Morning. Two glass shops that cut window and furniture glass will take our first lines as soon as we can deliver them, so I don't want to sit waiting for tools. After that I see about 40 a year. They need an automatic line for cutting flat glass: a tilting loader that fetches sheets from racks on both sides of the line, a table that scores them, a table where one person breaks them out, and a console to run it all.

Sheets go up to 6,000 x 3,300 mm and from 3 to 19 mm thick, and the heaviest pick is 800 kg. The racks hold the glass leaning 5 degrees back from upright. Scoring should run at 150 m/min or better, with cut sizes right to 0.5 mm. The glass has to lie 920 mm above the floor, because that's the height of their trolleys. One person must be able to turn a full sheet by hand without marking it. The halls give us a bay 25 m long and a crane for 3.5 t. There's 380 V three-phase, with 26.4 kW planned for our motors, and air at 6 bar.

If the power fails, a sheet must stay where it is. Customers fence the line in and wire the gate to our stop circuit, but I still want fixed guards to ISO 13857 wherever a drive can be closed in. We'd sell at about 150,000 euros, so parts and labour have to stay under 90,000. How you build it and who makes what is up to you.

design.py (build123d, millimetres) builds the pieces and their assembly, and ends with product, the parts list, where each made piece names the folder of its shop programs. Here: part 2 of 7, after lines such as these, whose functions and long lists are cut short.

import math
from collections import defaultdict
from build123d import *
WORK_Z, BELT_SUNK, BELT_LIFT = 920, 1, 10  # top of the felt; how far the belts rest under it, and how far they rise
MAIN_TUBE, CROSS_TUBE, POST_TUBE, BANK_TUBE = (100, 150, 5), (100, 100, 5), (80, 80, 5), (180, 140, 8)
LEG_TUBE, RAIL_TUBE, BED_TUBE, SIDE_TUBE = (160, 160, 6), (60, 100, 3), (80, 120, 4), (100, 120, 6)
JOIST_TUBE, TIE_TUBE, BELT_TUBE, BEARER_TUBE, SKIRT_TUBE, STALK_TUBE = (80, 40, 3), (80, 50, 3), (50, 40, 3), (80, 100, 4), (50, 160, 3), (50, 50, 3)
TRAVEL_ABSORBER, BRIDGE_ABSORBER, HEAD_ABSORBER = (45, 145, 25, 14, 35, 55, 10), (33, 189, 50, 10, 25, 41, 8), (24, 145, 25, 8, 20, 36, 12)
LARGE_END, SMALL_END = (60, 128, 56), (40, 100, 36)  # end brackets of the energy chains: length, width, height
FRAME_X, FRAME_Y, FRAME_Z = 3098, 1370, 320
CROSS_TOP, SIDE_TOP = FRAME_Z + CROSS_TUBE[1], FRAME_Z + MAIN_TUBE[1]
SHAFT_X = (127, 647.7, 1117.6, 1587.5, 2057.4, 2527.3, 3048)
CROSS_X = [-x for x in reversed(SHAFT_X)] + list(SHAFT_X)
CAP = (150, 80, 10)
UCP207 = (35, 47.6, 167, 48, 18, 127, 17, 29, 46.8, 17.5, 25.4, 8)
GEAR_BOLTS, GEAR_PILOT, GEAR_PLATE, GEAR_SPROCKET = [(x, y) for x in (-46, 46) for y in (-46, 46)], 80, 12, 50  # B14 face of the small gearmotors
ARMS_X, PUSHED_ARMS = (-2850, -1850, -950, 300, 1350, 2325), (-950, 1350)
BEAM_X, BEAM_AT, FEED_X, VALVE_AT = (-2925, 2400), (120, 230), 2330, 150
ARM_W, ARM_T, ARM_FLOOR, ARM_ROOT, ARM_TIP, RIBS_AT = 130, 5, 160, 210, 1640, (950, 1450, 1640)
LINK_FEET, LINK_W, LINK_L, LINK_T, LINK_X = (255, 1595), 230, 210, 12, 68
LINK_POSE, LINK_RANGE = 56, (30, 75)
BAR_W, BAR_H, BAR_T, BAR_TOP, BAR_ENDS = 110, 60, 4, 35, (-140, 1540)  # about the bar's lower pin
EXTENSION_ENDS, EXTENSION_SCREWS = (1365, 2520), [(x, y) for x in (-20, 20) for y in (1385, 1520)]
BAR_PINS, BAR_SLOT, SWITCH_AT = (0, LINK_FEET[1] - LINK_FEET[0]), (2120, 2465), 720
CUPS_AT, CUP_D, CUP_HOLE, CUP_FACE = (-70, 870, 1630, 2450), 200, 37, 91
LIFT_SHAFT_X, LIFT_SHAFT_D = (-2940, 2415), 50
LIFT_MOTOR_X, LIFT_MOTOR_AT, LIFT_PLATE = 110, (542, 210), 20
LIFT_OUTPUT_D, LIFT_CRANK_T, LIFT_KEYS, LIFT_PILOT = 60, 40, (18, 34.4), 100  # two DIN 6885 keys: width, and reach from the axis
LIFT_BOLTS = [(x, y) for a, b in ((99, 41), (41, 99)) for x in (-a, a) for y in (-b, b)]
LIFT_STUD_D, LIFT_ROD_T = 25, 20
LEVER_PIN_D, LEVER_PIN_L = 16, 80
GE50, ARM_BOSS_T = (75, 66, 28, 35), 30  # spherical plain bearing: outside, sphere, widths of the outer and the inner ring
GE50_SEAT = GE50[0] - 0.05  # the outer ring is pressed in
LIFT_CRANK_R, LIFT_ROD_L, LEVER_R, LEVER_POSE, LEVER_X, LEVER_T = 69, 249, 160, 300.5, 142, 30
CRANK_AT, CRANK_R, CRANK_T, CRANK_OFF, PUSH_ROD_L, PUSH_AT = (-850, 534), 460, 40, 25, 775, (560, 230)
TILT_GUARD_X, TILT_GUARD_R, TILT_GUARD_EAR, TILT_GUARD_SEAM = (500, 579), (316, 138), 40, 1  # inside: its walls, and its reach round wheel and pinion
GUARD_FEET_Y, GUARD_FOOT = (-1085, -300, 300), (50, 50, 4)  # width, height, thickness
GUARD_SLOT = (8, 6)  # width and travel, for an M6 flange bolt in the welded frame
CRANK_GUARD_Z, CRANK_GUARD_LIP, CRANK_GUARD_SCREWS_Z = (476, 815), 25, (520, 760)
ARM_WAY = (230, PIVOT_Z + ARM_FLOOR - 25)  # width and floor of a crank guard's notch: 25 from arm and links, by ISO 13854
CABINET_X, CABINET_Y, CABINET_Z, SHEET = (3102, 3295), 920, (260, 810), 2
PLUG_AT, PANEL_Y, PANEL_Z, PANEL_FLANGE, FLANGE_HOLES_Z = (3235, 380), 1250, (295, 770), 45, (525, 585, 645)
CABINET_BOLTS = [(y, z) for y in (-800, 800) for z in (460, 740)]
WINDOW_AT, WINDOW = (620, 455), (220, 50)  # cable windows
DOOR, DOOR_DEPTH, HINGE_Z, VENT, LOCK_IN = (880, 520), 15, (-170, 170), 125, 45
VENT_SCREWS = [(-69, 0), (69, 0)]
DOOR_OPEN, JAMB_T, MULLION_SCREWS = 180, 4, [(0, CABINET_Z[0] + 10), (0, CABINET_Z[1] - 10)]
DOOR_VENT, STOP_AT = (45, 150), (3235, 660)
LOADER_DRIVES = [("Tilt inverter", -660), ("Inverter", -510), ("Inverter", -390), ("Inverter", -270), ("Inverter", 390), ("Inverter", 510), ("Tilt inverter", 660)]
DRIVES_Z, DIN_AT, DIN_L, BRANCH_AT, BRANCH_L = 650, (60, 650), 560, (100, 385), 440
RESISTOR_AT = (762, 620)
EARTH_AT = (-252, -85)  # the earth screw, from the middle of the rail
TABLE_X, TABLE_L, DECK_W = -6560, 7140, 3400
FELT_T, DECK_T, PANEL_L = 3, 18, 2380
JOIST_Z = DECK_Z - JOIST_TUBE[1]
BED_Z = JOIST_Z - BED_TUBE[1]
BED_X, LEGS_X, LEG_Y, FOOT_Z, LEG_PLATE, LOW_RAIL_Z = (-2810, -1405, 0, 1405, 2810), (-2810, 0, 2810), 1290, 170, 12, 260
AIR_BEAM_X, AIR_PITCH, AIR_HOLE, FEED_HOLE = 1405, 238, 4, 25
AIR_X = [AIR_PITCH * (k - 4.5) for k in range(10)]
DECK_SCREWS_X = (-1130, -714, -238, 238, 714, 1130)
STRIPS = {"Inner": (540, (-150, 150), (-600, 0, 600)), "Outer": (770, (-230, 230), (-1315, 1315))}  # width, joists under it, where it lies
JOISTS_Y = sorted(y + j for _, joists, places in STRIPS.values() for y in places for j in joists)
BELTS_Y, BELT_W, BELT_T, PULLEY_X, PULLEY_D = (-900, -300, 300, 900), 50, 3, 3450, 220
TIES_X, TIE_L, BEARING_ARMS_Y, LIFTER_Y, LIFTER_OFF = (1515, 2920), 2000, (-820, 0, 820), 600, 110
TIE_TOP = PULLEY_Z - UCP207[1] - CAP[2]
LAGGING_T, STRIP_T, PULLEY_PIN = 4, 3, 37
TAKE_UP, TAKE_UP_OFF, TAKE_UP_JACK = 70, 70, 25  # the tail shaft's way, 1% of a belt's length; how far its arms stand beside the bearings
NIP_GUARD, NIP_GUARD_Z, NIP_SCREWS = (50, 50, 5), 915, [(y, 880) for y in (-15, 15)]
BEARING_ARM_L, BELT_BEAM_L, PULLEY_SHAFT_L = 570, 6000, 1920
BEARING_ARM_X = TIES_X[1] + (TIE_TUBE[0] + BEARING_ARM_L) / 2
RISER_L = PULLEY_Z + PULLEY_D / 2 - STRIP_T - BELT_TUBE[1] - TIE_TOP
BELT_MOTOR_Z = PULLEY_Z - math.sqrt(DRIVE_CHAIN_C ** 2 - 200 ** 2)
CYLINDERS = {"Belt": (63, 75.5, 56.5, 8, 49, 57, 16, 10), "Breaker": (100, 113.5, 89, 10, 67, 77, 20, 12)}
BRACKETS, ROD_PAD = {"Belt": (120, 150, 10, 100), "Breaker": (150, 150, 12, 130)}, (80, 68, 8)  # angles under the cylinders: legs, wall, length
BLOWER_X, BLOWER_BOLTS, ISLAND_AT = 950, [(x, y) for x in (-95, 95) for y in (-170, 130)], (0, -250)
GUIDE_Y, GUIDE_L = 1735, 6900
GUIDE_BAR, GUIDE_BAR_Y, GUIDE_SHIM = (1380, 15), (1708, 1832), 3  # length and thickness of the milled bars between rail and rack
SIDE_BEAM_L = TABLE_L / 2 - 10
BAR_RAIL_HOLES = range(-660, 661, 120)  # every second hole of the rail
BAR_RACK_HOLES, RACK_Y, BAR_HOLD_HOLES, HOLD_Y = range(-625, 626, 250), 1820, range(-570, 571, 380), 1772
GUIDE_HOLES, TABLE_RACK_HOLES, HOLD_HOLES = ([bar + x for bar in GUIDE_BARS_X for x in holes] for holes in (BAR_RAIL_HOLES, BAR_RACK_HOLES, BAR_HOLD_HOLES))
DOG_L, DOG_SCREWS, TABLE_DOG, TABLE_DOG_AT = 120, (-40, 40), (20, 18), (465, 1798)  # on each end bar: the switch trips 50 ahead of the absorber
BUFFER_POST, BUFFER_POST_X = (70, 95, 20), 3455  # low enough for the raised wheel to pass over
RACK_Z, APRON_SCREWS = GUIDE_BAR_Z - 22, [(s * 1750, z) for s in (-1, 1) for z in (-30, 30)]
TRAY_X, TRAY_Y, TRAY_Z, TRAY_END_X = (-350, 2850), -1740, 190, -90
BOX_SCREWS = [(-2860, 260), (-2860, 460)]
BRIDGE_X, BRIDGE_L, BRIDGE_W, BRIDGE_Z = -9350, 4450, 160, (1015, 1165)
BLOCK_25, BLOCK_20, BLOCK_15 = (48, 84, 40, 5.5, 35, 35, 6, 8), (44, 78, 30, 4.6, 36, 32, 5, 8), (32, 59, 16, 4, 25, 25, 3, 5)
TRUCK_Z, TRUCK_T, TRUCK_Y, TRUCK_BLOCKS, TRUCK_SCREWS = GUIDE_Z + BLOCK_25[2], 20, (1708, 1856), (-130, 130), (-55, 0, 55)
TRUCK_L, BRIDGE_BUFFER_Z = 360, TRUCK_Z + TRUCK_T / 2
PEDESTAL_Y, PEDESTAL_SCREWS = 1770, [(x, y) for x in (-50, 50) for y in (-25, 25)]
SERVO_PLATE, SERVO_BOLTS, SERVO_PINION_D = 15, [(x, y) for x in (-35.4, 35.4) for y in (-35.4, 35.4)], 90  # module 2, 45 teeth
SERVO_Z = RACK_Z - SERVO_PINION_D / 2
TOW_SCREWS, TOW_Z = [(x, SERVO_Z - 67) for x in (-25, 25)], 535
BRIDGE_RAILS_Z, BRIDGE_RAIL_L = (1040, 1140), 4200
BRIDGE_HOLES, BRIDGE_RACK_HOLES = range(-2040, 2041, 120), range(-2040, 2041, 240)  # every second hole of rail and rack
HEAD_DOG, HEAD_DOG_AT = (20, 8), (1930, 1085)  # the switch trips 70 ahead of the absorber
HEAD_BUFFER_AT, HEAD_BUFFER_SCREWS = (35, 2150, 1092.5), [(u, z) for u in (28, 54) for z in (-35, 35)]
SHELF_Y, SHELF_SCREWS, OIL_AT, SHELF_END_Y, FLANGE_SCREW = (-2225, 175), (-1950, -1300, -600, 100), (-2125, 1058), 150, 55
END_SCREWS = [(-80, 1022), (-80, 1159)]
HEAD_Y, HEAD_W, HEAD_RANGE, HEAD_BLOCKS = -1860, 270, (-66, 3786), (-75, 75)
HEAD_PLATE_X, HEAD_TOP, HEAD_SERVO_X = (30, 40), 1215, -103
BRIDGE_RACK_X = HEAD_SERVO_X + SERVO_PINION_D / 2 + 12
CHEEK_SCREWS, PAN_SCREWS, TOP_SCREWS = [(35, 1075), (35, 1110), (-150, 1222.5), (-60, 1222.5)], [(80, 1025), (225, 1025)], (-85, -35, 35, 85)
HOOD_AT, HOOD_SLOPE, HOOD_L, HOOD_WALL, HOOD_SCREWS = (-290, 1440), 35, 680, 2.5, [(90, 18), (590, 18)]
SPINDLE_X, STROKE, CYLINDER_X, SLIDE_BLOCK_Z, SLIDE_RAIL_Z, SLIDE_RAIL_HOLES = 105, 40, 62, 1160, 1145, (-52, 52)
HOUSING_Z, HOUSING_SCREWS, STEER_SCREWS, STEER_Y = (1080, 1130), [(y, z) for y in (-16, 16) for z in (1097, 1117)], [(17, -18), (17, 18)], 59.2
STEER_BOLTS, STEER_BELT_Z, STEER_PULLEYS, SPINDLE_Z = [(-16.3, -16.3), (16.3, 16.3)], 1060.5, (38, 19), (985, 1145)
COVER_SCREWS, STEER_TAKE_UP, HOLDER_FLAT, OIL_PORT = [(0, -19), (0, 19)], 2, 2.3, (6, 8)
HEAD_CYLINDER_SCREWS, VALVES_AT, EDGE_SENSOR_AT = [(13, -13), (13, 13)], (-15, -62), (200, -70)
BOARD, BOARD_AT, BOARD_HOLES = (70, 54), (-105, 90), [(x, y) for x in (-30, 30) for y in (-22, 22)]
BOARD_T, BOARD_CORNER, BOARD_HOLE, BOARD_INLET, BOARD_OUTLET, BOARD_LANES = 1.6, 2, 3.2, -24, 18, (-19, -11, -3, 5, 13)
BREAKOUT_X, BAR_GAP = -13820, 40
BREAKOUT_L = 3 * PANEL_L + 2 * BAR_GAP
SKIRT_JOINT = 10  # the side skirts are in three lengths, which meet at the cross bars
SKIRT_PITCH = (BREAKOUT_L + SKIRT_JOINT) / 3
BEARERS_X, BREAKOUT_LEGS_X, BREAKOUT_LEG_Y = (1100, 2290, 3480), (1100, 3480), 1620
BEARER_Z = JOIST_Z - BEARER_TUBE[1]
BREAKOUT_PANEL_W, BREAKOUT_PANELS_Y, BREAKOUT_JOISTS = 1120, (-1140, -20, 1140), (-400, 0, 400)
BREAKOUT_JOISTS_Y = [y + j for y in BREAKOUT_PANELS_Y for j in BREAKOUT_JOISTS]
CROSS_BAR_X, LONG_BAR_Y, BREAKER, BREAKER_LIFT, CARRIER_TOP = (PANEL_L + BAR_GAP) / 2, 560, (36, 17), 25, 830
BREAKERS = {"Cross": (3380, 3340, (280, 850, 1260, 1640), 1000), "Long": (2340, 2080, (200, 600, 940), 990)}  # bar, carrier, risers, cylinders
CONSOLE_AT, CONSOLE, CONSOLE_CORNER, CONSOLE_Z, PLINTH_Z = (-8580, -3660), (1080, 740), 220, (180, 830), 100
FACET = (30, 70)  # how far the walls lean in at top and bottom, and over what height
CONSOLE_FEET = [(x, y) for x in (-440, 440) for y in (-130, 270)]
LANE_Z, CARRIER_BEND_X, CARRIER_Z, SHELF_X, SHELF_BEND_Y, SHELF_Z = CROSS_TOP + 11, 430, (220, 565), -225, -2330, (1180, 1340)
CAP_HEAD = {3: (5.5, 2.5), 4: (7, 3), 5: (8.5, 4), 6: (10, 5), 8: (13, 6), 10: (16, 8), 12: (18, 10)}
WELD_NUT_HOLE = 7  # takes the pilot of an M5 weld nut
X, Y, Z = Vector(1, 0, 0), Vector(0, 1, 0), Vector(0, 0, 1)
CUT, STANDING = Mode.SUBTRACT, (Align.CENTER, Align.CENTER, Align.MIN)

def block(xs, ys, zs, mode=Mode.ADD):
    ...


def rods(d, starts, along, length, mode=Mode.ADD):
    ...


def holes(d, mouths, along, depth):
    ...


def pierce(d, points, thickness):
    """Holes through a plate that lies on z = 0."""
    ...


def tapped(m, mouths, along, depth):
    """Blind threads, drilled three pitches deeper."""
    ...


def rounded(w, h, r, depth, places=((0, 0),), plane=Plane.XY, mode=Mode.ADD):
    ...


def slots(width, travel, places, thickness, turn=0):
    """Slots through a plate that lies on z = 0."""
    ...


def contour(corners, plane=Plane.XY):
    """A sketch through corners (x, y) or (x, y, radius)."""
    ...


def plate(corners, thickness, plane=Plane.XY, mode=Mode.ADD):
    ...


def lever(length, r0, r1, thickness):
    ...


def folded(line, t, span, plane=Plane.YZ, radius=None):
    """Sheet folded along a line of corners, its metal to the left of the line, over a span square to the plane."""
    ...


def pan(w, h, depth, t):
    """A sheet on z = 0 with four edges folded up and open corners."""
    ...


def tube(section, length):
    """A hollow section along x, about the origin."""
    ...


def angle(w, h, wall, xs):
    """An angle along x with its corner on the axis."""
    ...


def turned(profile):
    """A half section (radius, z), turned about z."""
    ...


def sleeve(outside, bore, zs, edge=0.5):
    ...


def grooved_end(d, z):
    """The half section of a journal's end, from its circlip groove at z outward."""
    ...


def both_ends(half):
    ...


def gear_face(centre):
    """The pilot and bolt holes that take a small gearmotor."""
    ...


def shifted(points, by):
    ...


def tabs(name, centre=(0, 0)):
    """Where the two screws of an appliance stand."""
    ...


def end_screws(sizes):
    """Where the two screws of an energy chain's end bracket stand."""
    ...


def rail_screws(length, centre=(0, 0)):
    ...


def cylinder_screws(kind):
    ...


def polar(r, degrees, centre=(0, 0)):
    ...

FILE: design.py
def make_tilt_guard_foot():
    """Welded to a trough's back; its slot, over the middle of a cross tube, takes up the weldment's scatter."""
    with BuildPart() as piece:
        (width, height, t), wall = GUARD_FOOT, TILT_GUARD_X[1] + SHEET - SHAFT_X[1]
        folded([(wall, height), (wall, 0), (20, 0)], t, (-width / 2, width / 2), Plane.XZ)
        slots(*GUARD_SLOT, [(0, 0)], t, 90)
    return piece.part


def crank_guard_posts(arm):
    """The two side posts on each hand of a pushed arm."""
    return [x for x in CROSS_X if x < arm][-2:] + [x for x in CROSS_X if x > arm][:2]


def crank_guard(arm):
    """Closes the frame's side over a crank's bay and both its neighbours, from behind the posts; the arm lies down into its notch."""
    posts, (z0, z1), (width, floor), y = crank_guard_posts(arm), CRANK_GUARD_Z, ARM_WAY, POST_TUBE[0] / 2 - FRAME_Y
    folded([(y + CRANK_GUARD_LIP, z1), (y, z1), (y, z0), (y + CRANK_GUARD_LIP, z0)], SHEET, (posts[0] - POST_TUBE[0] / 2, posts[-1] + POST_TUBE[0] / 2))
    rounded(width, 2 * (z1 - floor), 15, -CRANK_GUARD_LIP, [(arm, z1)], Plane.XZ.offset(-y), CUT)
    with BuildSketch(Plane.XZ.offset(-y)) as outline:
        with Locations(*[(x, z) for x in posts for z in CRANK_GUARD_SCREWS_Z]):
            SlotCenterToCenter(GUARD_SLOT[1], GUARD_SLOT[0])
    extrude(outline.sketch, amount=-SHEET, mode=CUT)


def make_long_crank_guard():
    with BuildPart() as piece:
        crank_guard(PUSHED_ARMS[0])
    return piece.part


def make_crank_guard():
    with BuildPart() as piece:
        crank_guard(PUSHED_ARMS[1])
    return piece.part


# ---------------------------------------------------------------- arm bank


def make_bank_beam():
    """The torque tube; welded shut, it is the bank's vacuum store of 108 litres too."""
    with BuildPart() as piece:
        middle = sum(BEAM_X) / 2
        tube(BANK_TUBE, BEAM_X[1] - BEAM_X[0])
        holes(12, [(x - middle, VALVE_AT - BEAM_AT[0], 70) for x in ARMS_X], -Z, BANK_TUBE[2])
        holes(24, [(FEED_X - middle, 0, -70)], Z, BANK_TUBE[2])
    return piece.part


def make_beam_cap():
    with BuildPart() as piece:
        rounded(*BANK_TUBE[:2], 16, 5)
    return piece.part


def make_pivot_lug():
    with BuildPart() as piece:
        plate([(-72, -60, 50), (50, -60, 50), (192, ARM_FLOOR), (48, ARM_FLOOR), (-52, 45, 60)], 40)
        pierce(65, [(0, 0)], 40)
    return piece.part


def arm_side():
    """The tapering side of a main arm; it reaches over the beam."""
    top = BEAM_AT[1] + BANK_TUBE[1] / 2
    plate([(ARM_ROOT, ARM_FLOOR), (ARM_TIP, ARM_FLOOR), (ARM_TIP, 262), (ARM_ROOT + 20, top + 28, 60), (50, top + 8), (50, top), (ARM_ROOT, top)], ARM_T)
    pierce(60, [(LINK_FEET[0], LINK_W)], ARM_T)
    pierce(25.3, [(LINK_FEET[1], LINK_W)], ARM_T)


def arm_floor():
    block((ARM_T - ARM_W / 2, ARM_W / 2 - ARM_T), (ARM_ROOT, ARM_TIP), (0, ARM_T))


def make_arm_side():
    with BuildPart() as piece:
        arm_side()
    return piece.part


def make_pushed_arm_side():
    with BuildPart() as piece:
        arm_side()
        pierce(40.4, [PUSH_AT], ARM_T)
    return piece.part


def make_arm_floor():
    with BuildPart() as piece:
        arm_floor()
    return piece.part


def make_pushed_arm_floor():
    with BuildPart() as piece:
        arm_floor()
        rounded(50, 450, 15, ARM_T, [(0, 720)], mode=CUT)  # the push rod comes through here
    return piece.part


def make_arm_rib():
    with BuildPart() as piece:
        block((ARM_T - ARM_W / 2, ARM_W / 2 - ARM_T), (ARM_FLOOR + ARM_T, 262), (0, ARM_T))
    return piece.part


def make_arm_boss():
    """One self-aligning bearing in each arm: the lift shaft follows a bow of the weldment with 400 N a millimetre."""
    with BuildPart() as piece:
        u, floor = LINK_FEET[0], ARM_FLOOR + ARM_T
        plate([(ARM_ROOT, floor), (u + 75, floor), (u + 50, LINK_W + 55, 30), (ARM_ROOT, LINK_W + 55)], ARM_BOSS_T)
        pierce(GE50_SEAT, [(u, LINK_W)], ARM_BOSS_T)
    return piece.part


def make_link_pin():
    with BuildPart() as piece:
        turned(both_ends([(12.5, LINK_X - 0.5), (9.975, LINK_X - 0.5), *grooved_end(20, LINK_X + LINK_T + 0.3)]))
    return piece.part


def bar_channel(half, top, ends):
    low = BAR_TOP - BAR_H
    folded([(half, low), (half, top), (-half, top), (-half, low)], BAR_T, (-ends[1], -ends[0]), Plane.XZ)
    holes(CUP_HOLE, [(0, y, top) for y in CUPS_AT[:-1] if ends[0] < y < ends[1]], -Z, BAR_T)


def make_cup_bar():
    with BuildPart() as piece:
        bar_channel(BAR_W / 2, BAR_TOP, BAR_ENDS)
        holes(25.3, [(-BAR_W / 2, y, 0) for y in BAR_PINS], X, BAR_W)
        holes(9, [(x, y, BAR_TOP) for x, y in EXTENSION_SCREWS], -Z, BAR_T)
        holes(4, [(x, SWITCH_AT, BAR_TOP) for x in (-20, 20)], -Z, BAR_T)  # for the glass switch
    return piece.part


def make_bar_extension():
    with BuildPart() as piece:
        top = BAR_TOP - BAR_T
        bar_channel(BAR_W / 2 - BAR_T - 0.5, top, EXTENSION_ENDS)
        holes(9, [(x, y, top) for x, y in EXTENSION_SCREWS], -Z, BAR_T)
        with BuildSketch(Plane.XY.offset(top)):  # the top cup is set to the sheet's height in this slot
            with Locations((0, sum(BAR_SLOT) / 2)):
                SlotCenterToCenter(BAR_SLOT[1] - BAR_SLOT[0], CUP_HOLE, rotation=90)
        extrude(amount=-BAR_T, mode=CUT)
    return piece.part


def make_upper_link():
    with BuildPart() as piece:
        lever(LINK_L, 23, 23, LINK_T)
        pierce(23, [(0, 0), (LINK_L, 0)], LINK_T)
    return piece.part


def make_lower_link():
    with BuildPart() as piece:
        lever(LINK_L, 38, 23, LINK_T)
        pierce(LIFT_SHAFT_D, [(0, 0)], LINK_T)
        pierce(23, [(LINK_L, 0)], LINK_T)
        holes(6, [(0, 40, LINK_T / 2)], -Y, 80)
    return piece.part


def make_lift_shaft():
    """Bright bar, h9: it slides through bearings and links, and each arm has 3 of room between its two links."""
    with BuildPart() as piece:
        rods(LIFT_SHAFT_D, [(LIFT_SHAFT_X[0], 0, 0)], X, LIFT_SHAFT_X[1] - LIFT_SHAFT_X[0])
        holes(6, [(x + s * (LINK_X + LINK_T / 2), 0, 25) for x in ARMS_X for s in (-1, 1)], -Z, LIFT_SHAFT_D)
        across = Z.rotate(Axis.X, LEVER_POSE - LINK_POSE)
        holes(LEVER_PIN_D, [X * (LEVER_X + LEVER_T / 2) + across * 25], -across, LIFT_SHAFT_D)
    return piece.part


def make_lift_motor_plate():
    with BuildPart() as piece:
        u, w = LIFT_MOTOR_AT
        plate([(ARM_ROOT, 165), (u - 125, w - 125, 30), (u + 125, w - 125, 30), (u + 125, w + 125, 30), (ARM_ROOT + 30, 360, 60), (50, 315), (50, 300), (ARM_ROOT, 300)], LIFT_PLATE)
        pierce(LIFT_PILOT, [LIFT_MOTOR_AT], LIFT_PLATE)  # H7: the pilot takes the rod's 12.5 kN
        pierce(13, shifted(LIFT_BOLTS, LIFT_MOTOR_AT), LIFT_PLATE)
        pierce(58, [(LINK_FEET[0], LINK_W)], LIFT_PLATE)
    return piece.part


def make_lift_crank():
    with BuildPart() as piece:
        lever(-LIFT_CRANK_R, -52, -25, LIFT_CRANK_T)
        pierce(LIFT_OUTPUT_D, [(0, 0)], LIFT_CRANK_T)
        block((-LIFT_KEYS[1], LIFT_KEYS[1]), (-LIFT_KEYS[0] / 2, LIFT_KEYS[0] / 2), (0, LIFT_CRANK_T), CUT)  # DIN 6885 keyways
        pierce(LIFT_STUD_D, [(-LIFT_CRANK_R, 0)], LIFT_CRANK_T)
        holes(8, [(0, 0, LIFT_CRANK_T / 2)], Y, 60)
    return piece.part


def make_lift_lever():
    with BuildPart() as piece:
        lever(LEVER_R, 40, 25, LEVER_T)
        pierce(LIFT_SHAFT_D, [(0, 0)], LEVER_T)
        pierce(LIFT_STUD_D, [(LEVER_R, 0)], LEVER_T)
        holes(LEVER_PIN_D, [(0, 43, LEVER_T / 2)], -Y, 86)
    return piece.part


def make_lever_pin():
    """Pressed 0.05 tight through lever and shaft; in double shear it yields at 175 kN, and the drive's peak asks 120."""
    with BuildPart() as piece:
        r = LEVER_PIN_D / 2
        turned([(0, 0), (r - 0.7, 0), (r + 0.025, 1.5), (r + 0.025, LEVER_PIN_L - 1.5), (r - 0.7, LEVER_PIN_L), (0, LEVER_PIN_L)])
    return piece.part


def make_lift_stud():
    with BuildPart() as piece:
        r = LIFT_STUD_D / 2
        turned([(0, 0), (r - 0.7, 0), (r + 0.025, 1.5), (r + 0.025, LEVER_T), (r + 4, LEVER_T), (r + 4, LEVER_T + 2.7), (r - 0.025, LEVER_T + 2.7), *grooved_end(LIFT_STUD_D, LEVER_T + LIFT_ROD_T + 3.3)])
    return piece.part


def make_lift_rod():
    """12.5 kN each way, 25 MPa in its bushes."""
    with BuildPart() as piece:
        lever(LIFT_ROD_L, 26, 26, LIFT_ROD_T)
        pierce(LIFT_STUD_D + 3, [(0, 0), (LIFT_ROD_L, 0)], LIFT_ROD_T)
    return piece.part


# ---------------------------------------------------------------- loader cabinet


def cable_windows(depth, plane=Plane.XY):
    rounded(*WINDOW, 15, depth, [(s * WINDOW_AT[0], WINDOW_AT[1]) for s in (-1, 1)], plane, CUT)


def vent_opening(centre, plane=Plane.XY):
    rounded(VENT, VENT, 4, SHEET, [centre], plane, CUT)
    holes(4.5, [plane.from_local_coords(point) for point in shifted(VENT_SCREWS, centre)], plane.z_dir, SHEET)


def door(size, vent, hinge_side):
    """A pan that lies on its face, with its lock opposite the hinges."""
    pan(*size, DOOR_DEPTH, SHEET)
    vent_opening((hinge_side * vent[0], vent[1]))
    pierce(22.3, [(hinge_side * (LOCK_IN - size[0] / 2), 0)], SHEET)


def make_cabinet_upright():
    with BuildPart() as piece:
        block((-30, 30), (CROSS_TOP, 790), (0, 20))
        pierce(10, sorted({(0, z) for _, z in CABINET_BOLTS}), 20)
    return piece.part


def make_end_panel():
    with BuildPart() as piece:
        t, (z0, z1) = CABINET_X[0] - FRAME_X, PANEL_Z
        folded([(-PANEL_Y, PANEL_FLANGE), (-PANEL_Y, 0), (PANEL_Y, 0), (PANEL_Y, PANEL_FLANGE)], t, (-z1, -z0), Plane.XZ)
        plate([(20 - PANEL_Y, z1), (PANEL_Y - 20, z1), (CABINET_Y, 805), (-CABINET_Y, 805)], t)
        holes(6, [(-PANEL_Y, z, 28) for z in FLANGE_HOLES_Z], X, 2 * PANEL_Y)  # for cable ties
        pierce(11, CABINET_BOLTS, t)
        cable_windows(t)
    return piece.part


def make_cabinet_shell():
    with BuildPart() as piece:
        (x0, x1), (z0, z1) = CABINET_X, CABINET_Z
        folded([(x1, z1 - 25), (x1, z1), (x0, z1), (x0, z0), (x1, z0), (x1, z0 + 25)], SHEET, (-CABINET_Y, CABINET_Y), Plane.XZ)
        holes(11, [(x0, y, z) for y, z in CABINET_BOLTS], X, SHEET)
        holes(4.5, [(x1, y, z) for y, z in MULLION_SCREWS], -X, SHEET)
        cable_windows(SHEET, Plane.YZ.offset(x0))
    return piece.part


def make_cabinet_side():
    with BuildPart() as piece:
        (x0, x1), (z0, z1) = CABINET_X, CABINET_Z
        plate([(x0, z0, 4), (x1, z0, 4), (x1, z1, 4), (x0, z1, 4)], SHEET)
        pierce(22.3, [STOP_AT], SHEET)  # IEC 60947 button hole
        pierce(30, [PLUG_AT], SHEET)  # a spare cable way
    return piece.part


def make_cabinet_jamb():
    with BuildPart() as piece:
        block((-20, 20), (CABINET_Z[0] + 25, CABINET_Z[1] - 25), (0, JAMB_T))
    return piece.part


def make_cabinet_mullion():
    """Screwed in behind the doors once the mounting plate is in; both locks catch on it."""
    with BuildPart() as piece:
        rounded(40, CABINET_Z[1] - CABINET_Z[0] - 8, 19, SHEET, [(0, sum(CABINET_Z) / 2)])
        pierce(4, MULLION_SCREWS, SHEET)
    return piece.part


def make_cabinet_plate():
    with BuildPart() as piece:
        rounded(1660, 450, 8, 3, [(0, 555)])
        pierce(11, CABINET_BOLTS, 3)
        cable_windows(3)
        pierce(5, [point for name, y in LOADER_DRIVES for point in tabs(name, (y, DRIVES_Z))] + shifted([*rail_screws(DIN_L), EARTH_AT], DIN_AT) + rail_screws(BRANCH_L, BRANCH_AT), 3)
        pierce(5, [(s * y, z) for y, z in tabs("Brake resistor", RESISTOR_AT) for s in (-1, 1)], 3)
    return piece.part


def make_near_door():
    with BuildPart() as piece:
        door(DOOR, DOOR_VENT, 1)
    return piece.part


def make_far_door():
    with BuildPart() as piece:
        door(DOOR, DOOR_VENT, -1)
    return piece.part


def make_hinge_pin():
    with BuildPart() as piece:
        turned([(0, -30), (5, -30), (8, -27), (8, 0), (3.9, 0), (3.9, 19), (2.9, 20), (0, 20)])
    return piece.part


def make_hinge_socket():
    with BuildPart() as piece:
        sleeve(16, 8, (0, 30))
    return piece.part


# ---------------------------------------------------------------- scoring table


def make_leg():
    with BuildPart() as piece:
        tube(LEG_TUBE, BED_Z - FOOT_Z - 2 * LEG_PLATE)
        holes(6, [((BED_Z + FOOT_Z) / 2 - z, -80, x - LEGS_X[0]) for x, z in BOX_SCREWS], Y, LEG_TUBE[2])
    return piece.part


def make_leg_plate():
    with BuildPart() as piece:
        rounded(*LEG_TUBE[:2], 12, LEG_PLATE)
        pierce(20, [(0, 0)], LEG_PLATE)
    return piece.part


def make_long_rail():
    with BuildPart() as piece:
        tube(RAIL_TUBE, LEGS_X[2] - LEG_TUBE[0])
    return piece.part


def make_cross_rail():
    with BuildPart() as piece:
        tube(RAIL_TUBE, 2 * LEG_Y - LEG_TUBE[0])
    return piece.part


def make_bed_beam():
    with BuildPart() as piece:
        tube(BED_TUBE, DECK_W)
    return piece.part


def air_ways(section, joists):
    """The blower's inlet below a cross beam, and an outlet into each joist above."""
    holes(50, [(0, 0, -section[1] / 2)], Z, section[2])
    holes(FEED_HOLE, [(y, 0, section[1] / 2) for y in joists], -Z, section[2])


def make_air_beam():
    with BuildPart() as piece:
        tube(BED_TUBE, DECK_W)
        air_ways(BED_TUBE, JOISTS_Y)
    return piece.part


def make_air_spigot():
    with BuildPart() as piece:
        sleeve(60, 52, (0, 50), 0)
    return piece.part


def make_side_beam():
    """Drilled for both hands; the bars are shimmed and aligned on it."""
    with BuildPart() as piece:
        tube(SIDE_TUBE, SIDE_BEAM_L)
        holes(8, [(x - SIDE_BEAM_L / 2, s * (HOLD_Y - DECK_W / 2 - 50), 60) for x in HOLD_HOLES if x > 0 for s in (-1, 1)], -Z, SIDE_TUBE[2])
    return piece.part


def make_side_cap():
    with BuildPart() as piece:
        rounded(*SIDE_TUBE[:2], 12, 10)
        pierce(8, sorted({(0, z) for _, z in APRON_SCREWS}), 10)
    return piece.part


def make_guide_bar():
    """Milled all over: the rail stands on it and the rack hangs under it, so its thickness sets the mesh. Five a side, as no mill here takes the whole bed."""
    with BuildPart() as piece:
        length, t = GUIDE_BAR
        block((0.1 - length / 2, length / 2 - 0.1), GUIDE_BAR_Y, (0, t))
        pierce(6, [(x, GUIDE_Y) for x in BAR_RAIL_HOLES], t)
        pierce(6.6, [(x, RACK_Y) for x in BAR_RACK_HOLES], t)
        pierce(11, [(x, HOLD_Y) for x in BAR_HOLD_HOLES], t)
        pierce(5, [(s * TABLE_DOG_AT[0] + x, TABLE_DOG_AT[1]) for s in (-1, 1) for x in DOG_SCREWS], t)
    return piece.part


def make_guide_shim():
    """A pack of 0 to 6 that levels a bar over the weldment's bow, drawn as one plate."""
    with BuildPart() as piece:
        rounded(60, 76, 3, GUIDE_SHIM, [(0, DECK_W / 2 + 50 - HOLD_Y)])
        pierce(11, [(0, 0)], GUIDE_SHIM)
    return piece.part


def make_table_dog():
    """Passes 4 under a truck's switch, for home and overtravel."""
    with BuildPart() as piece:
        Box(DOG_L, *TABLE_DOG, align=STANDING)
        with Locations(*[(x, 0, TABLE_DOG[1]) for x in DOG_SCREWS]):
            CounterSinkHole(2.75, 5.7, counter_sink_angle=90)
    return piece.part


def make_buffer_post():
    """At full speed the bridge brings 400 J to each side, and the absorber pushes with 10 kN."""
    with BuildPart() as piece:
        w, h, t = BUFFER_POST
        plate([(-w / 2, 0), (w / 2, 0), (w / 2, h, 15), (-w / 2, h, 15)], t)
        pierce(BRIDGE_ABSORBER[0] + 1, [(0, BRIDGE_BUFFER_Z - JOIST_Z)], t)
    return piece.part


def air_joist(length, panel_pitch, feed):
    """Half of a joist, from the table's middle outward; it is the duct under one row of air holes. Its short threads only hold the plywood flat."""
    spots = lambda pattern: [(p + x - length / 2, 0, 20) for p in (0, panel_pitch) for x in pattern if p + x > 0]
    tube(JOIST_TUBE, length)
    holes(AIR_HOLE + 2, spots(AIR_X), -Z, JOIST_TUBE[2])
    holes(5, spots(DECK_SCREWS_X), -Z, JOIST_TUBE[2])
    holes(FEED_HOLE, [(feed - length / 2, 0, -20)], Z, JOIST_TUBE[2])


def make_joist():
    with BuildPart() as piece:
        air_joist(TABLE_L / 2 - 10, PANEL_L, AIR_BEAM_X)
    return piece.part


def make_apron():
    with BuildPart() as piece:
        block((-1800, 1800), (-60, 100), (0, 6))
        pierce(9, APRON_SCREWS, 6)
        pierce(5.5, [(lane + y, z - BED_Z - 60) for lane in BELTS_Y for y, z in NIP_SCREWS], 6)
    return piece.part


def make_nip_guard():
    """Closes a belt's slot to within 5 of the running belt, where it dips behind the apron."""
    with BuildPart() as piece:
        angle(*NIP_GUARD, (-BELT_W / 2 - 3, BELT_W / 2 + 3))
        holes(5, [(y, 0, NIP_GUARD_Z - z) for y, z in NIP_SCREWS], Y, NIP_GUARD[2])
    return piece.part


def deck_panel(ys, joists):
    block((-PANEL_L / 2, PANEL_L / 2), ys, (0, DECK_T))
    pierce(AIR_HOLE, [(x, y) for x in AIR_X for y in joists], DECK_T)
    with Locations(*[(x, y, DECK_T) for x in DECK_SCREWS_X for y in joists]):
        CounterSinkHole(2.75, 5.7, counter_sink_angle=90)


def felt(ys, joists):
    block((-PANEL_L / 2, PANEL_L / 2), ys, (0, FELT_T))
    pierce(AIR_HOLE + 2, [(x, y) for x in AIR_X for y in joists], FELT_T)


def strip(kind):
    width, joists, _ = STRIPS[kind]
    return (-width / 2, width / 2), joists


def make_inner_panel():
    with BuildPart() as piece:
        deck_panel(*strip("Inner"))
    return piece.part


def make_outer_panel():
    with BuildPart() as piece:
        deck_panel(*strip("Outer"))
    return piece.part


def make_inner_felt():
    with BuildPart() as piece:
        felt(*strip("Inner"))
    return piece.part


def make_outer_felt():
    with BuildPart() as piece:
        felt(*strip("Outer"))
    return piece.part


def make_blower_plate():
    with BuildPart() as piece:
        rounded(340, 520, 10, 10, [(0, -60)])
        pierce(10, BLOWER_BOLTS, 10)
        pierce(5, tabs("Valve island", ISLAND_AT), 10)
    return piece.part


def cylinder_bracket(kind):
    *section, length = BRACKETS[kind]
    angle(*section, (-length / 2, length / 2))
    pierce(CYLINDERS[kind][3] + 1, shifted(cylinder_screws(kind), (0, LIFTER_OFF - 40)), section[2])


def make_lifter_bracket():
    with BuildPart() as piece:
        cylinder_bracket("Belt")
    return piece.part


def make_chain_tray():
    with BuildPart() as piece:
        plate([(-70, 0), (70, 0), (70, 40), (66, 40), (66, 4), (-66, 4), (-66, 40), (-70, 40)], TRAY_X[1] - TRAY_X[0], Plane.YZ.offset(TRAY_X[0]))
        pierce(5, shifted(end_screws(LARGE_END), (TRAY_END_X, 0)), 4)
    return piece.part


def make_tray_arm():
    with BuildPart() as piece:
        angle(40, 40, 4, (0, -TRAY_Y - 70 - LEG_Y - LEG_TUBE[0] / 2))
    return piece.part


def screw_seats(xs, wall, m=10):
    """A screw clamps one wall of a tube (1 the upper, -1 the lower); its head passes through the other."""
    for d, s in ((m + 1, wall), (CAP_HEAD[m][0] + 2, -wall)):
        holes(d, [(x, 0, s * TIE_TUBE[1] / 2) for x in xs], Z * -s, TIE_TUBE[2])


def make_belt_tie():
    with BuildPart() as piece:
        tube(TIE_TUBE, TIE_L)
        screw_seats(BELTS_Y, 1)
        screw_seats((-LIFTER_Y, LIFTER_Y), -1)
    return piece.part

def make_bearing_arm():
    with BuildPart() as piece:
        tube(TIE_TUBE, BEARING_ARM_L)
        holes(15, [(PULLEY_X - BEARING_ARM_X + s * UCP207[5] / 2, 0, TIE_TUBE[1] / 2) for s in (-1, 1)], -Z, TIE_TUBE[2])  # room for the tips of the bearing's bolts
    return piece.part


def make_pulley_bearing_cap():
    with BuildPart() as piece:
        rounded(180, CAP[1], 8, CAP[2])
        pierce(14, [(s * UCP207[5] / 2, 0) for s in (-1, 1)], CAP[2])  # UCP207 foot
    return piece.part


def make_take_up_plate():
    """A tail bearing slides on it; the three are set to tighten the belts and to make them track."""
    with BuildPart() as piece:
        block((-UCP207[2] / 2 - TAKE_UP_JACK - 2, UCP207[2] / 2 + TAKE_UP), (-30, TAKE_UP_OFF + 30), (0, CAP[2]))
        slots(15, TAKE_UP, [(s * UCP207[5] / 2 + TAKE_UP / 2, 0) for s in (-1, 1)], CAP[2])  # UCP207 foot
    return piece.part


def make_take_up_jack():
    with BuildPart() as piece:
        Box(TAKE_UP_JACK, 40, 20, align=STANDING)
        holes(10, [(-TAKE_UP_JACK / 2, 0, UCP207[4] / 2)], X, TAKE_UP_JACK)
    return piece.part


def make_belt_motor_plate():
    with BuildPart() as piece:
        top = TIE_TOP - 12 - BELT_MOTOR_Z
        plate([(-72, -72, 15), (72, -72, 15), (72, top), (-72, top)], GEAR_PLATE)
        gear_face((0, 0))
    return piece.part


def make_belt_beam():
    with BuildPart() as piece:
        tube(BELT_TUBE, BELT_BEAM_L)
    return piece.part


def make_belt_riser():
    with BuildPart() as piece:
        Box(30, 30, RISER_L, align=STANDING)
        tapped(10, [(0, 0, 0)], Z, 24)
    return piece.part


def make_belt_pulley():
    with BuildPart() as piece:
        r, b = PULLEY_D / 2 - LAGGING_T, UCP207[0] / 2
        turned([(b + 1, -27), (r - 0.5, -27), (r, -26.5), (r, 26.5), (r - 0.5, 27), (30, 27), (30, 46), (29, 47), (b + 1, 47), (b, 46), (b, -26)])
        holes(8, [(0, 30, PULLEY_PIN)], -Y, 60)
    return piece.part


def make_pulley_shaft():
    """Belts and chain bend it with 270 N m: 64 MPa."""
    with BuildPart() as piece:
        rods(UCP207[0], [(-PULLEY_SHAFT_L / 2, 0, 0)], X, PULLEY_SHAFT_L)
        holes(8, [(y + math.copysign(PULLEY_PIN, y), 0, UCP207[0] / 2) for y in BELTS_Y], -Z, UCP207[0])
    return piece.part


# ---------------------------------------------------------------- bridge and head


def make_bridge_beam():
    with BuildPart() as piece:
        (z0, z1), section = BRIDGE_Z, Plane.XZ.offset(-BRIDGE_L / 2)
        rounded(BRIDGE_W, z1 - z0, 3, BRIDGE_L, [(-BRIDGE_W / 2, (z0 + z1) / 2)], section)
        rounded(66, z1 - z0 - 26, 5, BRIDGE_L, [(x, (z0 + z1) / 2 + 1) for x in (-118, -43)], section, CUT)
        holes(5, [(0, y, z) for y in BRIDGE_HOLES for z in BRIDGE_RAILS_Z], -X, 10)
        holes(6, [(BRIDGE_RACK_X, y, z1) for y in BRIDGE_RACK_HOLES], -Z, 12)
        holes(5, [(0, s * HEAD_DOG_AT[0] + y, HEAD_DOG_AT[1]) for s in (-1, 1) for y in DOG_SCREWS], -X, 10)
        holes(8, [(0, s * (HEAD_BUFFER_AT[1] + u), HEAD_BUFFER_AT[2] + z) for s in (-1, 1) for u, z in HEAD_BUFFER_SCREWS], -X, 10)
        holes(8, [(x - BRIDGE_W / 2, y + s * PEDESTAL_Y, z0) for x, y in PEDESTAL_SCREWS for s in (-1, 1)], Z, 14)
        holes(5, [(-BRIDGE_W, y, z1 - 22) for y in SHELF_SCREWS] + [(-BRIDGE_W, OIL_AT[0] + y, OIL_AT[1]) for _, y in tabs("Oil tank")], X, 9)
        for s in (-1, 1):
            tapped(5, [(x, s * BRIDGE_L / 2, z) for x, z in END_SCREWS], Y * -s, 14)
    return piece.part


def make_bridge_cap():
    with BuildPart() as piece:
        rounded(BRIDGE_W, BRIDGE_Z[1] - BRIDGE_Z[0], 3, 4, [(-BRIDGE_W / 2, sum(BRIDGE_Z) / 2)])
        pierce(5.5, END_SCREWS, 4)
    return piece.part


def make_head_dog():
    """Passes 4 behind the head's switch, for home and overtravel."""
    with BuildPart() as piece:
        Box(DOG_L, *HEAD_DOG, align=STANDING)
        with Locations(*[(x, 0, HEAD_DOG[1]) for x in DOG_SCREWS]):
            CounterSinkHole(2.75, 5.7, counter_sink_angle=90)
    return piece.part


def make_head_buffer_angle():
    """At full speed the head brings 90 J, and the absorber pushes with 4 kN."""
    with BuildPart() as piece:
        angle(70, 70, 10, (-50, 50))
        pierce(9, [(z, u) for u, z in HEAD_BUFFER_SCREWS], 10)
        holes(HEAD_ABSORBER[0] + 1, [(0, 0, HEAD_BUFFER_AT[0])], Y, 10)
    return piece.part


def make_chain_shelf():
    with BuildPart() as piece:
        angle(120, 40, 4, (-SHELF_Y[1], -SHELF_Y[0]))
        holes(5.8, [(-y, 0, 22) for y in SHELF_SCREWS], Y, 4)  # ISO 273 coarse
        pierce(5, shifted(end_screws(SMALL_END), (-SHELF_END_Y, -BRIDGE_W - SHELF_X)), 4)
    return piece.part


def make_pedestal():
    with BuildPart() as piece:
        Box(BRIDGE_W, 100, BRIDGE_Z[0] - TRUCK_Z - TRUCK_T, align=STANDING)
        pierce(11, PEDESTAL_SCREWS, 100)
    return piece.part


def make_truck_plate():
    with BuildPart() as piece:
        rounded(TRUCK_L, TRUCK_Y[1] - TRUCK_Y[0], 6, TRUCK_T, [(0, sum(TRUCK_Y) / 2 - GUIDE_Y)])
        with Locations(*[(x, 0, TRUCK_T) for x in TRUCK_BLOCKS]):
            with GridLocations(*BLOCK_25[4:6], 2, 2):
                CounterBoreHole(3.3, 5.5, 7)
        pierce(9, shifted(PEDESTAL_SCREWS, (0, PEDESTAL_Y - GUIDE_Y)), TRUCK_T)
        pierce(5, [(x, TABLE_DOG_AT[1] - GUIDE_Y) for _, x in tabs("Home switch")], TRUCK_T)
        tapped(8, [(x, TRUCK_Y[1] - GUIDE_Y, TRUCK_T / 2) for x in TRUCK_SCREWS], -Y, 18)
    return piece.part


def servo_face(centre):
    pierce(GEAR_PILOT + 0.2, [centre], SERVO_PLATE)
    pierce(6.6, shifted(SERVO_BOLTS, centre), SERVO_PLATE)


def make_servo_plate():
    with BuildPart() as piece:
        top = TRUCK_Z + TRUCK_T - SERVO_Z
        plate([(-72, -82, 20), (72, -82, 20), (72, top, 5), (-72, top, 5)], SERVO_PLATE)
        servo_face((0, 0))
        pierce(9, [(x, top - TRUCK_T / 2) for x in TRUCK_SCREWS], SERVO_PLATE)
        pierce(6, shifted(TOW_SCREWS, (0, -SERVO_Z)), SERVO_PLATE)
    return piece.part


def make_tow_arm():
    """Draws the table's cable chain along."""
    with BuildPart() as piece:
        folded([(0, SERVO_Z - 52), (0, TOW_Z), (185, TOW_Z)], 4, (-40, 40))
        holes(5, [(x, y, TOW_Z) for x, y in shifted(end_screws(LARGE_END), (0, TRUCK_Y[1] + TRAY_Y))], Z, 4)
        holes(6.6, [(x, 0, z) for x, z in TOW_SCREWS], Y, 4)
    return piece.part


def make_head_plate():
    with BuildPart() as piece:
        half, t = HEAD_W / 2, HEAD_PLATE_X[1] - HEAD_PLATE_X[0]
        plate([(-half, 1005), (half, 1005), (half, 1165), (100, HEAD_TOP), (-100, HEAD_TOP), (-half, 1165)], t)
        with Locations(*[(y, z, t) for y in HEAD_BLOCKS for z in BRIDGE_RAILS_Z]):
            with GridLocations(*BLOCK_20[4:6], 2, 2):
                Hole(2.75)
        pierce(3, [(0, SLIDE_RAIL_Z + z) for z in SLIDE_RAIL_HOLES], t)
        pierce(5, [(y, HEAD_DOG_AT[1]) for _, y in tabs("Home switch")], t)
        tapped(5, [(y, HEAD_TOP, t / 2) for y in TOP_SCREWS], -Y, 12)
        for s in (-1, 1):
            tapped(5, [(s * half, z, t / 2) for _, z in CHEEK_SCREWS[:2]], X * -s, 14)
    return piece.part


def make_head_top():
    with BuildPart() as piece:
        half = HEAD_W / 2
        plate([(-170, -half, 5), (-40, -half), (90, -85, 10), (90, 85, 10), (-40, half), (-170, half, 5)], SERVO_PLATE)
        servo_face((HEAD_SERVO_X, 0))
        pierce(5.5, [(sum(HEAD_PLATE_X) / 2, y) for y in TOP_SCREWS], SERVO_PLATE)
        pierce(13, [(CYLINDER_X, 0)], SERVO_PLATE)
        pierce(4, shifted(HEAD_CYLINDER_SCREWS, (CYLINDER_X, 0)), SERVO_PLATE)
        pierce(5, tabs("Head valves", VALVES_AT), SERVO_PLATE)
        pierce(3, shifted(BOARD_HOLES, BOARD_AT), SERVO_PLATE)
        for s in (-1, 1):
            tapped(5, [(x, s * half, z - HEAD_TOP) for x, z in CHEEK_SCREWS[2:]], Y * -s, 14)
    return piece.part


def hood_screws():
    return [polar(h, 90 - HOOD_SLOPE, polar(s, -HOOD_SLOPE, HOOD_AT)) for s, h in HOOD_SCREWS]


def make_head_cheek():
    with BuildPart() as piece:
        plate([(25, 1000, 5), (264, 1000, 10), (264, 1060, 20), (110, 1340, 260), (-330, 1470, 50), (-345, 1290, 80), (-200, 1205, 60), (25, 1205, 20)], 4)
        pierce(5.5, CHEEK_SCREWS + PAN_SCREWS + hood_screws(), 4)
        rounded(90, 40, 12, 4, [(SHELF_X, SHELF_Z[1])], mode=CUT)  # cable window
        pierce(5, [(SHELF_X + s * FLANGE_SCREW, SHELF_Z[1]) for s in (-1, 1)], 4)
    return piece.part


def make_head_pan():
    with BuildPart() as piece:
        half = HEAD_W / 2
        folded([(-half, 1042), (-half, 1000), (half, 1000), (half, 1042)], SHEET, (44, 258))
        folded([(200, 1000), (262, 1000), (262, 1042)], SHEET, (2 * SHEET - half, half - 2 * SHEET), Plane.XZ)
        holes(30, [(SPINDLE_X, 0, 1000)], Z, SHEET)
        holes(12, [(*EDGE_SENSOR_AT, 1000)], Z, SHEET)
        holes(WELD_NUT_HOLE, [(x, y, 1000) for x, y in tabs("Edge sensor", EDGE_SENSOR_AT)], Z, SHEET)
        holes(WELD_NUT_HOLE, [(x, -half, z) for x, z in PAN_SCREWS], Y, HEAD_W)
    return piece.part


def hood_body(inset, rim=0):
    """The hood's crown over its rim on z = 0, with 3 degrees of draft; less its wall, it is the forming tool."""
    half, lean = HEAD_W / 2 - inset, math.tan(math.radians(3))
    side = offset(contour([(-15, -60), (35, 140, 120), (300, 275, 380), (560, 175, 250), (HOOD_L + 41, -60)], Plane.XZ), -inset, kind=Kind.INTERSECTION)
    with BuildPart() as crown:
        extrude(side, amount=HEAD_W, both=True)
        plate([(-half - 70 * lean, -70), (half + 70 * lean, -70), (half - 300 * lean, 300), (300 * lean - half, 300)], 900, Plane.YZ.offset(-100), Mode.INTERSECT)
        fillet([edge for edge in crown.edges() if abs(edge.center().Y) > 50 and edge.center().Z > -30], 45 - inset)
        split(bisect_by=Plane.XY.offset(rim))
    return crown.part


def make_hood():
    outside, inside = hood_body(0), hood_body(HOOD_WALL)
    with BuildPart() as piece:
        add(outside)
        add(inside, mode=CUT)
        holes(7, [(s, -HEAD_W / 2, h) for s, h in HOOD_SCREWS], Y, HEAD_W)
    return piece.part


def make_head_slide():
    with BuildPart() as piece:
        block((-25, 25), (HOUSING_Z[0], HEAD_TOP - 5), (0, 12))
        with Locations((0, SLIDE_BLOCK_Z, 12)):
            with GridLocations(*BLOCK_15[4:6], 2, 2):
                Hole(1.7)
        pierce(5.5, HOUSING_SCREWS, 12)
        tapped(6, [(0, HEAD_TOP - 5, 6)], -Y, 13)
    return piece.part


def make_spindle_housing():
    """One bore for both bearings; the steering plate closes it below, the cover above."""
    with BuildPart() as piece:
        height, back = HOUSING_Z[1] - HOUSING_Z[0], CYLINDER_X + 6 - SPINDLE_X
        block((back, 25), (-25, 25), (0, height))
        pierce(28, [(0, 0)], height)  # H7 seats of two 6001 bearings
        tapped(5, [(back, y, z - HOUSING_Z[0]) for y, z in HOUSING_SCREWS], X, 15)
        tapped(5, [(x, y, 0) for x, y in STEER_SCREWS], Z, 13)
        tapped(5, [(x, y, height) for x, y in COVER_SCREWS], -Z, 13)
    return piece.part


def make_bearing_cover():
    """Takes the scoring force from the upper bearing's outer ring."""
    with BuildPart() as piece:
        rounded(44, 54, 6, 5)
        pierce(23, [(0, 0)], 5)
        pierce(5.5, COVER_SCREWS, 5)
    return piece.part


def make_bearing_spacer():
    with BuildPart() as piece:
        sleeve(27.9, 24, (0, HOUSING_Z[1] - HOUSING_Z[0] - 16), 0.3)
    return piece.part


def make_steering_plate():
    with BuildPart() as piece:
        rounded(52, 112, 6, 5, [(0, 30)])
        pierce(23, [(0, 0)], 5)
        slots(30.4, STEER_TAKE_UP, [(0, STEER_Y)], 5, 90)  # the servo slides to tighten the belt
        pierce(5.5, STEER_SCREWS, 5)
        slots(4.5, STEER_TAKE_UP, shifted(STEER_BOLTS, (0, STEER_Y)), 5, 90)
    return piece.part


def make_spindle():
    """Turned from thick tube: cutting oil runs down its bore to the wheel."""
    with BuildPart() as piece:
        (z0, z1), (seat, top) = SPINDLE_Z, HOUSING_Z
        turned([(3, z0), (5.5, z0), (6, z0 + 0.5), (6, seat - 13), (7.5, seat - 13), (7.5, seat), (6, seat), (6, top), (5.75, top), (5.75, top + 1.1), (6, top + 1.1), (6, z1 - 0.5), (5.5, z1), (OIL_PORT[0] / 2, z1), (OIL_PORT[0] / 2, z1 - OIL_PORT[1]), (2.5, z1 - OIL_PORT[1]), (2.5, z0 + 19), (3, z0 + 18.7)])
        holes(4, [(0, 6, z0 + 7)], -Y, 6)
    return piece.part


def make_head_board():
    with BuildPart() as piece:
        rounded(*BOARD, BOARD_CORNER, BOARD_T)
        pierce(BOARD_HOLE, BOARD_HOLES, BOARD_T)
    return piece.part


# ---------------------------------------------------------------- breakout table


def make_breakout_leg():
    with BuildPart() as piece:
        tube(LEG_TUBE, BEARER_Z - FOOT_Z - 2 * LEG_PLATE)
    return piece.part


def make_breakout_end_rail():
    with BuildPart() as piece:
        tube(RAIL_TUBE, BREAKOUT_LEGS_X[1] - BREAKOUT_LEGS_X[0] - LEG_TUBE[0])
    return piece.part


def make_breakout_middle_rail():
    with BuildPart() as piece:
        tube(RAIL_TUBE, 2 * BREAKOUT_LEGS_X[0] - LEG_TUBE[0])
    return piece.part


def make_breakout_cross_rail():
    with BuildPart() as piece:
        tube(RAIL_TUBE, 2 * BREAKOUT_LEG_Y - LEG_TUBE[0])
    return piece.part


def make_bearer():
    with BuildPart() as piece:
        tube(BEARER_TUBE, DECK_W)
    return piece.part


def make_air_bearer():
    with BuildPart() as piece:
        tube(BEARER_TUBE, DECK_W)
        air_ways(BEARER_TUBE, BREAKOUT_JOISTS_Y)
    return piece.part


def make_side_skirt():
    with BuildPart() as piece:
        tube(SKIRT_TUBE, SKIRT_PITCH - SKIRT_JOINT)
        holes(5, [(x, 0, -SKIRT_TUBE[1] / 2) for _, x in tabs("Stop box")], Z, SKIRT_TUBE[2])  # a stop button hangs under each outer one
    return piece.part


def make_end_skirt():
    with BuildPart() as piece:
        tube(SKIRT_TUBE, DECK_W + 2 * SKIRT_TUBE[0])
    return piece.part


def make_skirt_cap():
    with BuildPart() as piece:
        rounded(*SKIRT_TUBE[:2], 6, 3)
    return piece.part


def make_skirt_joint():
    """Welded between two lengths of skirt."""
    with BuildPart() as piece:
        rounded(SKIRT_TUBE[0] - 3, SKIRT_TUBE[1] - 3, 5, SKIRT_JOINT)
    return piece.part


def make_breakout_joist():
    with BuildPart() as piece:
        air_joist(BREAKOUT_L / 2, PANEL_L + BAR_GAP, BEARERS_X[0])
    return piece.part


def make_breakout_panel():
    with BuildPart() as piece:
        deck_panel((-BREAKOUT_PANEL_W / 2, BREAKOUT_PANEL_W / 2), BREAKOUT_JOISTS)
    return piece.part


def make_wide_panel():
    with BuildPart() as piece:
        deck_panel((-BREAKOUT_PANEL_W / 2 - BAR_GAP, BREAKOUT_PANEL_W / 2), BREAKOUT_JOISTS)
    return piece.part


def make_breakout_felt():
    with BuildPart() as piece:
        felt((-BREAKOUT_PANEL_W / 2, BREAKOUT_PANEL_W / 2), BREAKOUT_JOISTS)
    return piece.part


def make_wide_felt():
    with BuildPart() as piece:
        felt((-BREAKOUT_PANEL_W / 2 - BAR_GAP, BREAKOUT_PANEL_W / 2), BREAKOUT_JOISTS)
    return piece.part


def breaker_bar(kind):
    length, _, risers, _ = BREAKERS[kind]
    rounded(*BREAKER, 4, length, [(0, BREAKER[1] / 2)], Plane.YZ.offset(-length / 2))
    with Locations(*[(s * x, 0, BREAKER[1]) for x in risers for s in (-1, 1)]):
        CounterSinkHole(2.75, 6.7, counter_sink_angle=90)  # the heads lie below the wood


def breaker_carrier(kind):
    _, length, _, cylinders = BREAKERS[kind]
    tube(TIE_TUBE, length)
    screw_seats((-cylinders, cylinders), -1, CYLINDERS["Breaker"][7])


def make_cross_bar():
    with BuildPart() as piece:
        breaker_bar("Cross")
    return piece.part


def make_long_bar():
    with BuildPart() as piece:
        breaker_bar("Long")
    return piece.part


def make_cross_carrier():
    with BuildPart() as piece:
        breaker_carrier("Cross")
    return piece.part


def make_long_carrier():
    with BuildPart() as piece:
        breaker_carrier("Long")
    return piece.part


def make_breaker_bracket():
    with BuildPart() as piece:
        cylinder_bracket("Breaker")
    return piece.part


def make_rod_pad():
    """Spreads a rod's 4.7 kN over the carrier's thin wall."""
    with BuildPart() as piece:
        rounded(*ROD_PAD[:2], 5, ROD_PAD[2])
        pierce(13, [(0, 0)], ROD_PAD[2])
    return piece.part


def make_bar_riser():
    with BuildPart() as piece:
        height = WORK_Z - FELT_T - BREAKER[1] - CARRIER_TOP
        Box(25, 25, height, align=STANDING)
        tapped(5, [(0, 0, height)], -Z, 12)
    return piece.part


# ---------------------------------------------------------------- console


def console_plan(inset=0):
    """The outline from the back's left end round the front to its right end."""
    x, y, corner = CONSOLE[0] / 2 - inset, CONSOLE[1] / 2 - inset, CONSOLE_CORNER - 0.6 * inset
    return [(-x, CONSOLE[1] / 2), (-x, corner - y), (corner - x, -y), (x - corner, -y), (x, corner - y), (x, CONSOLE[1] / 2)]


def console_wall(a, b, mitres):
    """One wall with its two facets; mitres are the angles by which the shell turns at its ends."""
    (z0, z1), (lean, rise), along = CONSOLE_Z, FACET, (Vector(b) - Vector(a)).normalized()
    section, length, slant = Plane(a, along.cross(Z), -along), math.dist(a, b), math.hypot(*FACET)
    ends = [2 * SHEET * math.tan(math.radians(turn / 2)) + SHEET for turn in mitres]
    with BuildPart() as wall:
        folded([(-lean, z0), (0, z0 + rise), (0, z1 - rise), (-lean, z1)], SHEET, (ends[1] - length, -ends[0]), section)
        for corner, inward, end, turn in zip((a, b), (along, -along), ends, mitres):
            for z, s in ((z0 + rise, -1), (z1 - rise, 1)) * (turn < 90):
                facet = Plane((*corner, z), inward, inward.cross(Z * s * rise - section.x_dir * lean))
                plate([(0, 3), (end, 3), (1.5 + lean * math.tan(math.radians(turn / 2)), slant + 1), (0, slant + 1)], 10, facet.offset(-5), CUT)
    return wall.part


def make_console_floor():
    with BuildPart() as piece:
        plate(console_plan(FACET[0] - 2), 8)
        pierce(20, CONSOLE_FEET, 8)
    return piece.part


def make_console_plinth():
    with BuildPart() as piece:
        folded(console_plan(FACET[0]), SHEET, (PLINTH_Z, CONSOLE_Z[0] - 8), Plane.XY)
    return piece.part
